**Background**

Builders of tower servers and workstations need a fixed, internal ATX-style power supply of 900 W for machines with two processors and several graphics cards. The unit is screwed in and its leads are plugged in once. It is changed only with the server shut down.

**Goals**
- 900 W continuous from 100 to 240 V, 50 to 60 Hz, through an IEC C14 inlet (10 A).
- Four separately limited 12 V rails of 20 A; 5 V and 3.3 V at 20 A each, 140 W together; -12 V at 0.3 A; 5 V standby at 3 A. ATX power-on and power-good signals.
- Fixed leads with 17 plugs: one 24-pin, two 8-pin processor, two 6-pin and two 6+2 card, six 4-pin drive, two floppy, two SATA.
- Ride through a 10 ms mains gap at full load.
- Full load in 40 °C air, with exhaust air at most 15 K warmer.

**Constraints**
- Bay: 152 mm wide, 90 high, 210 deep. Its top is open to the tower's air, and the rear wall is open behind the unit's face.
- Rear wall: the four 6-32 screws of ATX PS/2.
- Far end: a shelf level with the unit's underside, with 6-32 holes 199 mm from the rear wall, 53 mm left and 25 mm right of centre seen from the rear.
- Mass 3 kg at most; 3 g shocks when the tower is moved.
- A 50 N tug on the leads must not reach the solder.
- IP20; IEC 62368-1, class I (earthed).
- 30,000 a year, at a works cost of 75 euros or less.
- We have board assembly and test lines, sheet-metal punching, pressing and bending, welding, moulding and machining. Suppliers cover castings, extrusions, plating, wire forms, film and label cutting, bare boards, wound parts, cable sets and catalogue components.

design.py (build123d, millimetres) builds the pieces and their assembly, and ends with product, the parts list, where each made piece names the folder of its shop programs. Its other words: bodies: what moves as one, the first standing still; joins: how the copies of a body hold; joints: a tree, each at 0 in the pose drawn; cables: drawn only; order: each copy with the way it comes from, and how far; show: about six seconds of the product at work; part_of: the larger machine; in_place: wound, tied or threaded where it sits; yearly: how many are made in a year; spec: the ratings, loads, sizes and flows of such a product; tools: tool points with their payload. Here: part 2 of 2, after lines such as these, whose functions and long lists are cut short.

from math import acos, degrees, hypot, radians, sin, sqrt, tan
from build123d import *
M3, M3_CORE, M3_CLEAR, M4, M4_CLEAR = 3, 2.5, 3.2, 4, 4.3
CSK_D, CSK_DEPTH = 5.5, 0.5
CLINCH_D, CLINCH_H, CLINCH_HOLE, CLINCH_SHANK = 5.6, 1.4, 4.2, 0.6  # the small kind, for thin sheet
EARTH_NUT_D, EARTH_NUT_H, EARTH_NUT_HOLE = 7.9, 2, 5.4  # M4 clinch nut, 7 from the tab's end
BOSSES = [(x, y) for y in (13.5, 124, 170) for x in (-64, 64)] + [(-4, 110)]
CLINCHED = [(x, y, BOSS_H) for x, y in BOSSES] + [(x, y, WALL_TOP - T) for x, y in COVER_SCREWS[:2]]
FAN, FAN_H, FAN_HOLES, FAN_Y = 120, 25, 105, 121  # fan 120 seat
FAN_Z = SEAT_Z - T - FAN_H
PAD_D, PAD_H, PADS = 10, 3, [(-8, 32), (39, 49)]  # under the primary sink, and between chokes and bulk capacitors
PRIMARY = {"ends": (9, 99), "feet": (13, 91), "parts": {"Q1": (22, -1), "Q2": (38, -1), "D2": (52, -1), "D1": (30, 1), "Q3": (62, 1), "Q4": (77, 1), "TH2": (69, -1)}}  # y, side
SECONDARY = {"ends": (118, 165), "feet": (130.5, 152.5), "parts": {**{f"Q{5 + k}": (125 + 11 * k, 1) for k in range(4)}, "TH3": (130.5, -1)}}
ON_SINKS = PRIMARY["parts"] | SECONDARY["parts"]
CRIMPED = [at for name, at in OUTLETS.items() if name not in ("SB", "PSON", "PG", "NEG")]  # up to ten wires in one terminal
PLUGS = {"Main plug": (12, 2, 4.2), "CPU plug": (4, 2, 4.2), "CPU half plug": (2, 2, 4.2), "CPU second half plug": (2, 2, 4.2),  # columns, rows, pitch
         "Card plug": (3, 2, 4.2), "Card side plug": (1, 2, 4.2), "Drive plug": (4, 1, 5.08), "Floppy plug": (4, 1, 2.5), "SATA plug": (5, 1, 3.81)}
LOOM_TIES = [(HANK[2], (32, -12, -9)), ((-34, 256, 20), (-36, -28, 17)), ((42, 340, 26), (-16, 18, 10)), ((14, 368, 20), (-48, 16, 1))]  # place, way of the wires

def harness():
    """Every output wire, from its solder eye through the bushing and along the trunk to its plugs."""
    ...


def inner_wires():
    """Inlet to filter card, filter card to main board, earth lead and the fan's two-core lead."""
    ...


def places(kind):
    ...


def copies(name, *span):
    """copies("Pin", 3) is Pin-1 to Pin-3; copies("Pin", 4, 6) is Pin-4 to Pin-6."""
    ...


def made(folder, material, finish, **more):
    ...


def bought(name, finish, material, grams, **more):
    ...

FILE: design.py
def put(names, way=(0, 0, 1), travel=30):
    return {"put": names if isinstance(names, list) else [names], "from": way, "travel": travel}


def thread(d, pitch, length, start=0, male=True):
    return [{"male": male, "d": d, "pitch": pitch, "from": [0, 0, -start], "to": [0, 0, -length]}]

def sink_steps(name, parts, screws):
    """Pins are pressed in, and semiconductors and sensor screwed on over thermal grease, before the sink goes on the board."""
    ways = [(ON_SINKS[ref][1], 0, 0) for ref in parts]
    return [put(name), put(SINK_PINS[name], (0, 0, -1))] + [put([copy], way) for part, screw, way in zip(parts.values(), screws, ways) for copy in (part, screw)]


STEEL, FAN_NAME = "galvanised steel DX51D", "fan 120 x 25 12 V 5 W 90 CFM 70 Pa, ball bearings, closed corners"
INLET_NAME, BOOST_NAME = "IEC 60320 C14 snap-in inlet 250 V 10 A, for 0.8 sheet", "PFC choke 330 uH 12 A, taped toroid"
RING_NAMES = [f"Guard ring {letter}" for letter in "ABCDEFGH"]
ON_PRIMARY = dict(zip(PRIMARY["parts"], ["Primary MOSFET-1", "Primary MOSFET-2", "Boost diode-1", "Bridge rectifier-1", "Primary MOSFET-3", "Primary MOSFET-4", "Sink sensor-1"]))
ON_SECONDARY = dict(zip(SECONDARY["parts"], copies("Rectifier MOSFET", 4) + ["Sink sensor-2"]))
SINK_PINS = {"Primary heat sink-1": copies("Sink pin", 2), "Secondary heat sink-1": copies("Sink pin", 3, 4)}
TERMINALS = copies("Harness terminal", len(CRIMPED))
MAGNETICS = copies("Filter choke", 2) + ["Resonant choke-1", "Main transformer-1", "Standby transformer-1"]
CARDS = dict(zip(["Control card-1", *copies("Buck card", 2)], ["Header-1", *copies("Power header", 2)]))
INLET_PARTS = ["Inlet-1", *copies("Inlet pin", 2), "Inlet earth pin-1"]

product = {
    "name": "900 W ATX-style server power supply",
    "yearly": 30000,
    "pieces": {
        "Base": made("base", STEEL, "zinc steel"),
        "Cover": made("cover", STEEL, "zinc steel"),
        "Foot": made("foot", STEEL, "zinc steel"),
        "Rating label": made("rating_label", "PET", "white plastic"),
        "Serial label": made("serial_label", "PET", "white plastic"),
        "Seal label": made("seal_label", "PET", "white plastic"),
        "Guard leg": made("guard_leg", "mild steel S235", "chrome"),
        **{name: made(name.lower().replace(" ", "_"), "mild steel S235", "chrome") for name in RING_NAMES},
        "Liner": made("liner", "PC V0", "clear", flexible=True),
        "Cover film": made("cover_film", "PC V0", "clear"),
        "Bushing": made("bushing", "PA6 V0", "black plastic"),
        "Main board": made("main_board", "FR4", "green plastic"),
        "Filter card": made("filter_card", "FR4", "green plastic"),
        "Control card": made("control_card", "FR4", "green plastic"),
        "Buck card": made("buck_card", "FR4", "green plastic"),
        "Primary heat sink": made("primary_sink", "aluminium 6063-T6", "aluminium"),
        "Secondary heat sink": made("secondary_sink", "aluminium 6063-T6", "aluminium"),
        "Case screw": bought("countersunk screw M3x4, thin head for sheet, locking patch", "zinc steel", "steel", 0.3, threads=thread(M3, 0.5, 4, CSK_DEPTH)),
        "Clinch nut": bought("self-clinching nut M3 for thin sheet, SMPS type, knurled", "zinc steel", "steel", 0.3, threads=thread(M3, 0.5, CLINCH_H, -CLINCH_SHANK, male=False)),

        "Fan screw": bought("self-tapping fan screw 5x12, wafer head", "zinc steel", "steel", 1.8, threads=thread(5, -1.6, 12)),
        "Board screw": {"bought": "ISO7045 M3x5"},  # the pan-head screws are locked with lacquer
        "Card screw": {"bought": "ISO7045 M3x5"},
        "Sink screw": {"bought": "ISO7045 M3x8"},
        "Sensor screw": {"bought": "ISO7045 M3x5"},
        "Earth screw": {"bought": "ISO7045 M4x6"},
        "Earth nut": bought("self-clinching nut M4 for 0.8 sheet, knurled", "zinc steel", "steel", 0.7, threads=thread(M4, 0.7, EARTH_NUT_H, -CLINCH_SHANK, male=False)),
        "Sink pin": bought("knurled solder pin 2.5 x 10", "tin", "brass", 0.4),
        "Harness terminal": bought("board-in crimp terminal 5.2, for 4 to 10 mm2", "tin", "copper", 0.4),
        "Board pad": bought("self-adhesive silicone pad 10 x 3, V0", "grey rubber", "silicone", 0.3),
        "Sink sensor": bought("NTC thermistor 100k, B 4250, insulated in an M3 ring lug", "tin", "copper", 1),
        "Toothed washer": bought("toothed lock washer DIN 6797 A 4.3", "zinc steel", "steel", 0.1),
        "Earth lug": bought("ring terminal M4 for 1.5 mm2", "tin", "copper", 0.8),
        "Fan frame": bought(FAN_NAME, "black plastic", "PBT-GF30 V0", 110),
        "Fan rotor": bought(FAN_NAME, "black plastic", "PBT-GF30 V0", 55),
        "Inlet": bought(INLET_NAME, "#303032 plastic", "PA6 V0", 7),
        "Inlet pin": bought(INLET_NAME, "nickel", "brass", 1.5),
        "Inlet earth pin": bought(INLET_NAME, "nickel", "brass", 1.7),
        "Fuse": bought("mains fuse T12.5 A 250 V, 5 x 20 ceramic, with leads", "white plastic", "ceramic", 1.5),
        "Header": bought("right-angle pin header 1 x 16, 2.54 pitch", "black plastic", "PBT-GF30 V0", 1.5),
        "Power header": bought("right-angle pin header 2 x 16, 2.54 pitch, 3 A a pin", "black plastic", "PBT-GF30 V0", 3.2),
        "Primary MOSFET": bought("MOSFET 600 V 99 mohm, insulated TO-220, 5.5 W", "black plastic", "epoxy", 2),  # watts are the losses at 100 V mains
        "Rectifier MOSFET": bought("MOSFET 40 V 1.8 mohm, insulated TO-220, 2.5 W", "black plastic", "epoxy", 2),
        "Bridge rectifier": bought("bridge rectifier 600 V 25 A, GBJ, 18 W", "black plastic", "epoxy", 7),
        "Boost diode": bought("silicon carbide diode 650 V 10 A, insulated TO-220, 4 W", "black plastic", "epoxy", 2),
        "Filter choke": bought("common-mode choke 2 x 4.7 mH 12 A", "copper", "ferrite", 35),
        "Boost choke": bought(BOOST_NAME, "copper", "ferrite", 140),
        "Boost choke tape": bought(BOOST_NAME, "#e6e678 plastic", "PET", 1),
        "Resonant choke": bought("resonant choke 15 uH 8 A, 32 A peak, PQ20 with 18 turns of litz wire", "#e6e678 plastic", "ferrite", 26),
        "Main transformer": bought("resonant transformer 16 : 1 + 1 : 1, 100 uH, 100 kHz, reinforced insulation", "#e6e678 plastic", "ferrite", 170),
        "Standby transformer": bought("flyback transformer EE22, 5 V 4 A and 17 V, reinforced insulation", "#e6e678 plastic", "ferrite", 18),
        "Cable tie": bought("cable tie 3.6 x 150", "black plastic", "PA6", 0.6, flexible=True),
        "Loom tie": bought("cable tie 3.6 x 100", "white plastic", "PA6", 0.3, flexible=True),
        "Main plug": bought("ATX 24-pin plug, 4.2 pitch", "white plastic", "PA6 V0", 12),
        "CPU plug": bought("EPS 8-pin plug, 4.2 pitch", "black plastic", "PA6 V0", 4),
        "CPU half plug": bought("EPS 4-pin half of a 4+4 plug, 4.2 pitch", "black plastic", "PA6 V0", 2),
        "CPU second half plug": bought("EPS second half of a 4+4 plug, 4.2 pitch", "black plastic", "PA6 V0", 2),
        "Card plug": bought("PCIe 6-pin power plug, 4.2 pitch", "black plastic", "PA6 V0", 3),
        "Card side plug": bought("PCIe 2-pin half of a 6+2 plug, 4.2 pitch", "black plastic", "PA6 V0", 1),
        "Drive plug": bought("4-pin drive power plug, 5.08 pitch", "white plastic", "PA6 V0", 3),
        "Floppy plug": bought("4-pin floppy power plug, 2.5 pitch", "white plastic", "PA6 V0", 1),
        "SATA plug": bought("SATA 15-pin power plug", "black plastic", "PA6 V0", 2),
    },
    "bodies": {"case": ["Base-1"], "rotor": ["Fan rotor-1"]},
    "joints": [{"name": "fan", "type": "hinge", "on": "case", "moves": "rotor", "at": [0, FAN_Y, FAN_Z], "axis": [0, 0, 1]}],
    "joins": [
        *[[f"{ring}-1", leg, "weld"] for ring in RING_NAMES for leg in copies("Guard leg", 2)],  # projection welds; each ring is also butt-welded shut
        *[[part, "Main board-1", "solder"] for part in [*ON_PRIMARY.values(), *ON_SECONDARY.values(), *MAGNETICS, "Boost choke-1", *CARDS.values(), *TERMINALS]],
        *[join for sink, pins in SINK_PINS.items() for pin in pins for join in ([pin, sink, "press"], [pin, "Main board-1", "solder"])],
        *[[card, header, "solder"] for card, header in CARDS.items()],
        *[[part, "Main board-1", "glue"] for part in [*MAGNETICS, "Boost choke-1", *CARDS]],  # silicone glue takes their weight off the leads
        *[[nut, "Base-1", "press"] for nut in [*copies("Clinch nut", len(CLINCHED)), "Earth nut-1"]],  # the sheet flows into a groove behind the knurl
        ["Fuse-1", "Filter card-1", "solder"],
        ["Inlet-1", "Base-1", "snap"],
        ["Cover film-1", "Cover-1", "glue"],
        *[[pad, "Liner-1", "glue"] for pad in copies("Board pad", len(PADS))],
        *[[label, "Cover-1", "glue"] for label in ["Rating label-1", "Serial label-1", *copies("Seal label", 2)]],
    ],
    "cables": inner_wires() + harness(),
    "order": [
        {"group": "primary", "steps": sink_steps("Primary heat sink-1", ON_PRIMARY, copies("Sink screw", 6) + ["Sensor screw-1"])},
        {"group": "secondary", "steps": sink_steps("Secondary heat sink-1", ON_SECONDARY, copies("Sink screw", 7, 10) + ["Sensor screw-2"])},
        *[{"group": f"card {k}", "steps": [put(card), put(header, (-1, 0, 0))]} for k, (card, header) in enumerate(CARDS.items())],
        {"group": "board", "steps": [
            put("Main board-1"), put(MAGNETICS), put(["Boost choke-1", "Boost choke tape-1"]), *[put(f"@card {k}", travel=60) for k in range(3)],
            put("@primary", travel=60), put("@secondary", travel=60), put(TERMINALS)]},
        {"group": "filter", "steps": [put("Filter card-1"), put("Fuse-1", (0, 0, -1))]},
        {"group": "guard", "steps": [put(copies("Guard leg", 2)), put([f"{ring}-1" for ring in RING_NAMES])]},
        {"group": "lid", "steps": [
            put("Cover-1"), put("Cover film-1", (0, 0, -1), 90), put(["Fan frame-1", "Fan rotor-1"], (0, 0, -1), 90), put("@guard"), put(copies("Fan screw", 4))]},
        put("Base-1"), put(copies("Clinch nut", len(BOSSES)), (0, 0, -1), 10),
        {"put": [*copies("Clinch nut", len(BOSSES) + 1, len(CLINCHED)), "Earth nut-1"], "path": [[0, 0, -16], [0, 60, 0], [0, 0, 40]]},
        put(copies("Foot", 2), (0, 1, 0)), put(copies("Case screw", 5, 6), (0, 1, 0)),
        {"put": ["Liner-1"], "path": [[0, 0, 12], [0, 5, 0], [-160, 0, 0]]}, put(copies("Board pad", len(PADS)), travel=90),
        {"put": ["@board"], "path": [[0, 0, 14], [0, 5, 0], [-160, 0, 0]]},
        put(copies("Board screw", len(BOSSES)), travel=90),
        put(INLET_PARTS, (0, -1, 0), 40),
        put("@filter", travel=50), put(copies("Card screw", 2)),
        put("Toothed washer-1"), put("Earth lug-1"), put("Earth screw-1"),
        # the harness comes with its plugs and is soldered in before the board is fitted; its wires pass the bushing's slit; plugs are put singly
        put("Bushing-1", (1, 0, 0), 45),
        {"put": copies("Cable tie", 2), "in_place": "tied"},
        *[put(copies(kind, len(places(kind))), travel=120) for kind in PLUGS],
        {"put": copies("Loom tie", len(LOOM_TIES)), "in_place": "tied"},
        put("@lid", travel=100), put(copies("Case screw", 4)), put("Seal label-1", travel=5), put(["Rating label-1", "Serial label-1", "Seal label-2"], (-1, 0, 0), 5),
    ],
    "show": [{"move": {"fan": 360}, "seconds": 2}, {"move": {"fan": 2520}, "seconds": 4, "steady": True}],
    "part_of": "tower server",
    "spec": {
        "volts": 230, "watts": 900, "ip": 20,  # it takes 100 to 240 V, and the watts are its output
        "mates": [["Base-1", "ATX PS/2"], ["Inlet-1", "C14"], ["Cover-1", "fan 120 seat"], ["Fan frame-1", "fan 120"]],
        "air": {"in": [0, 0, 1], "out": [0, -1, 0], "watts": 100, "rise": 15},  # the air turns, and leaves by the exhaust wall
        "swap": {"pull": [1, 0, 0], "grip": "Cover-1", "tools": True},  # shut down, with the host's six screws out, it is lifted from the tower's side
    },
}
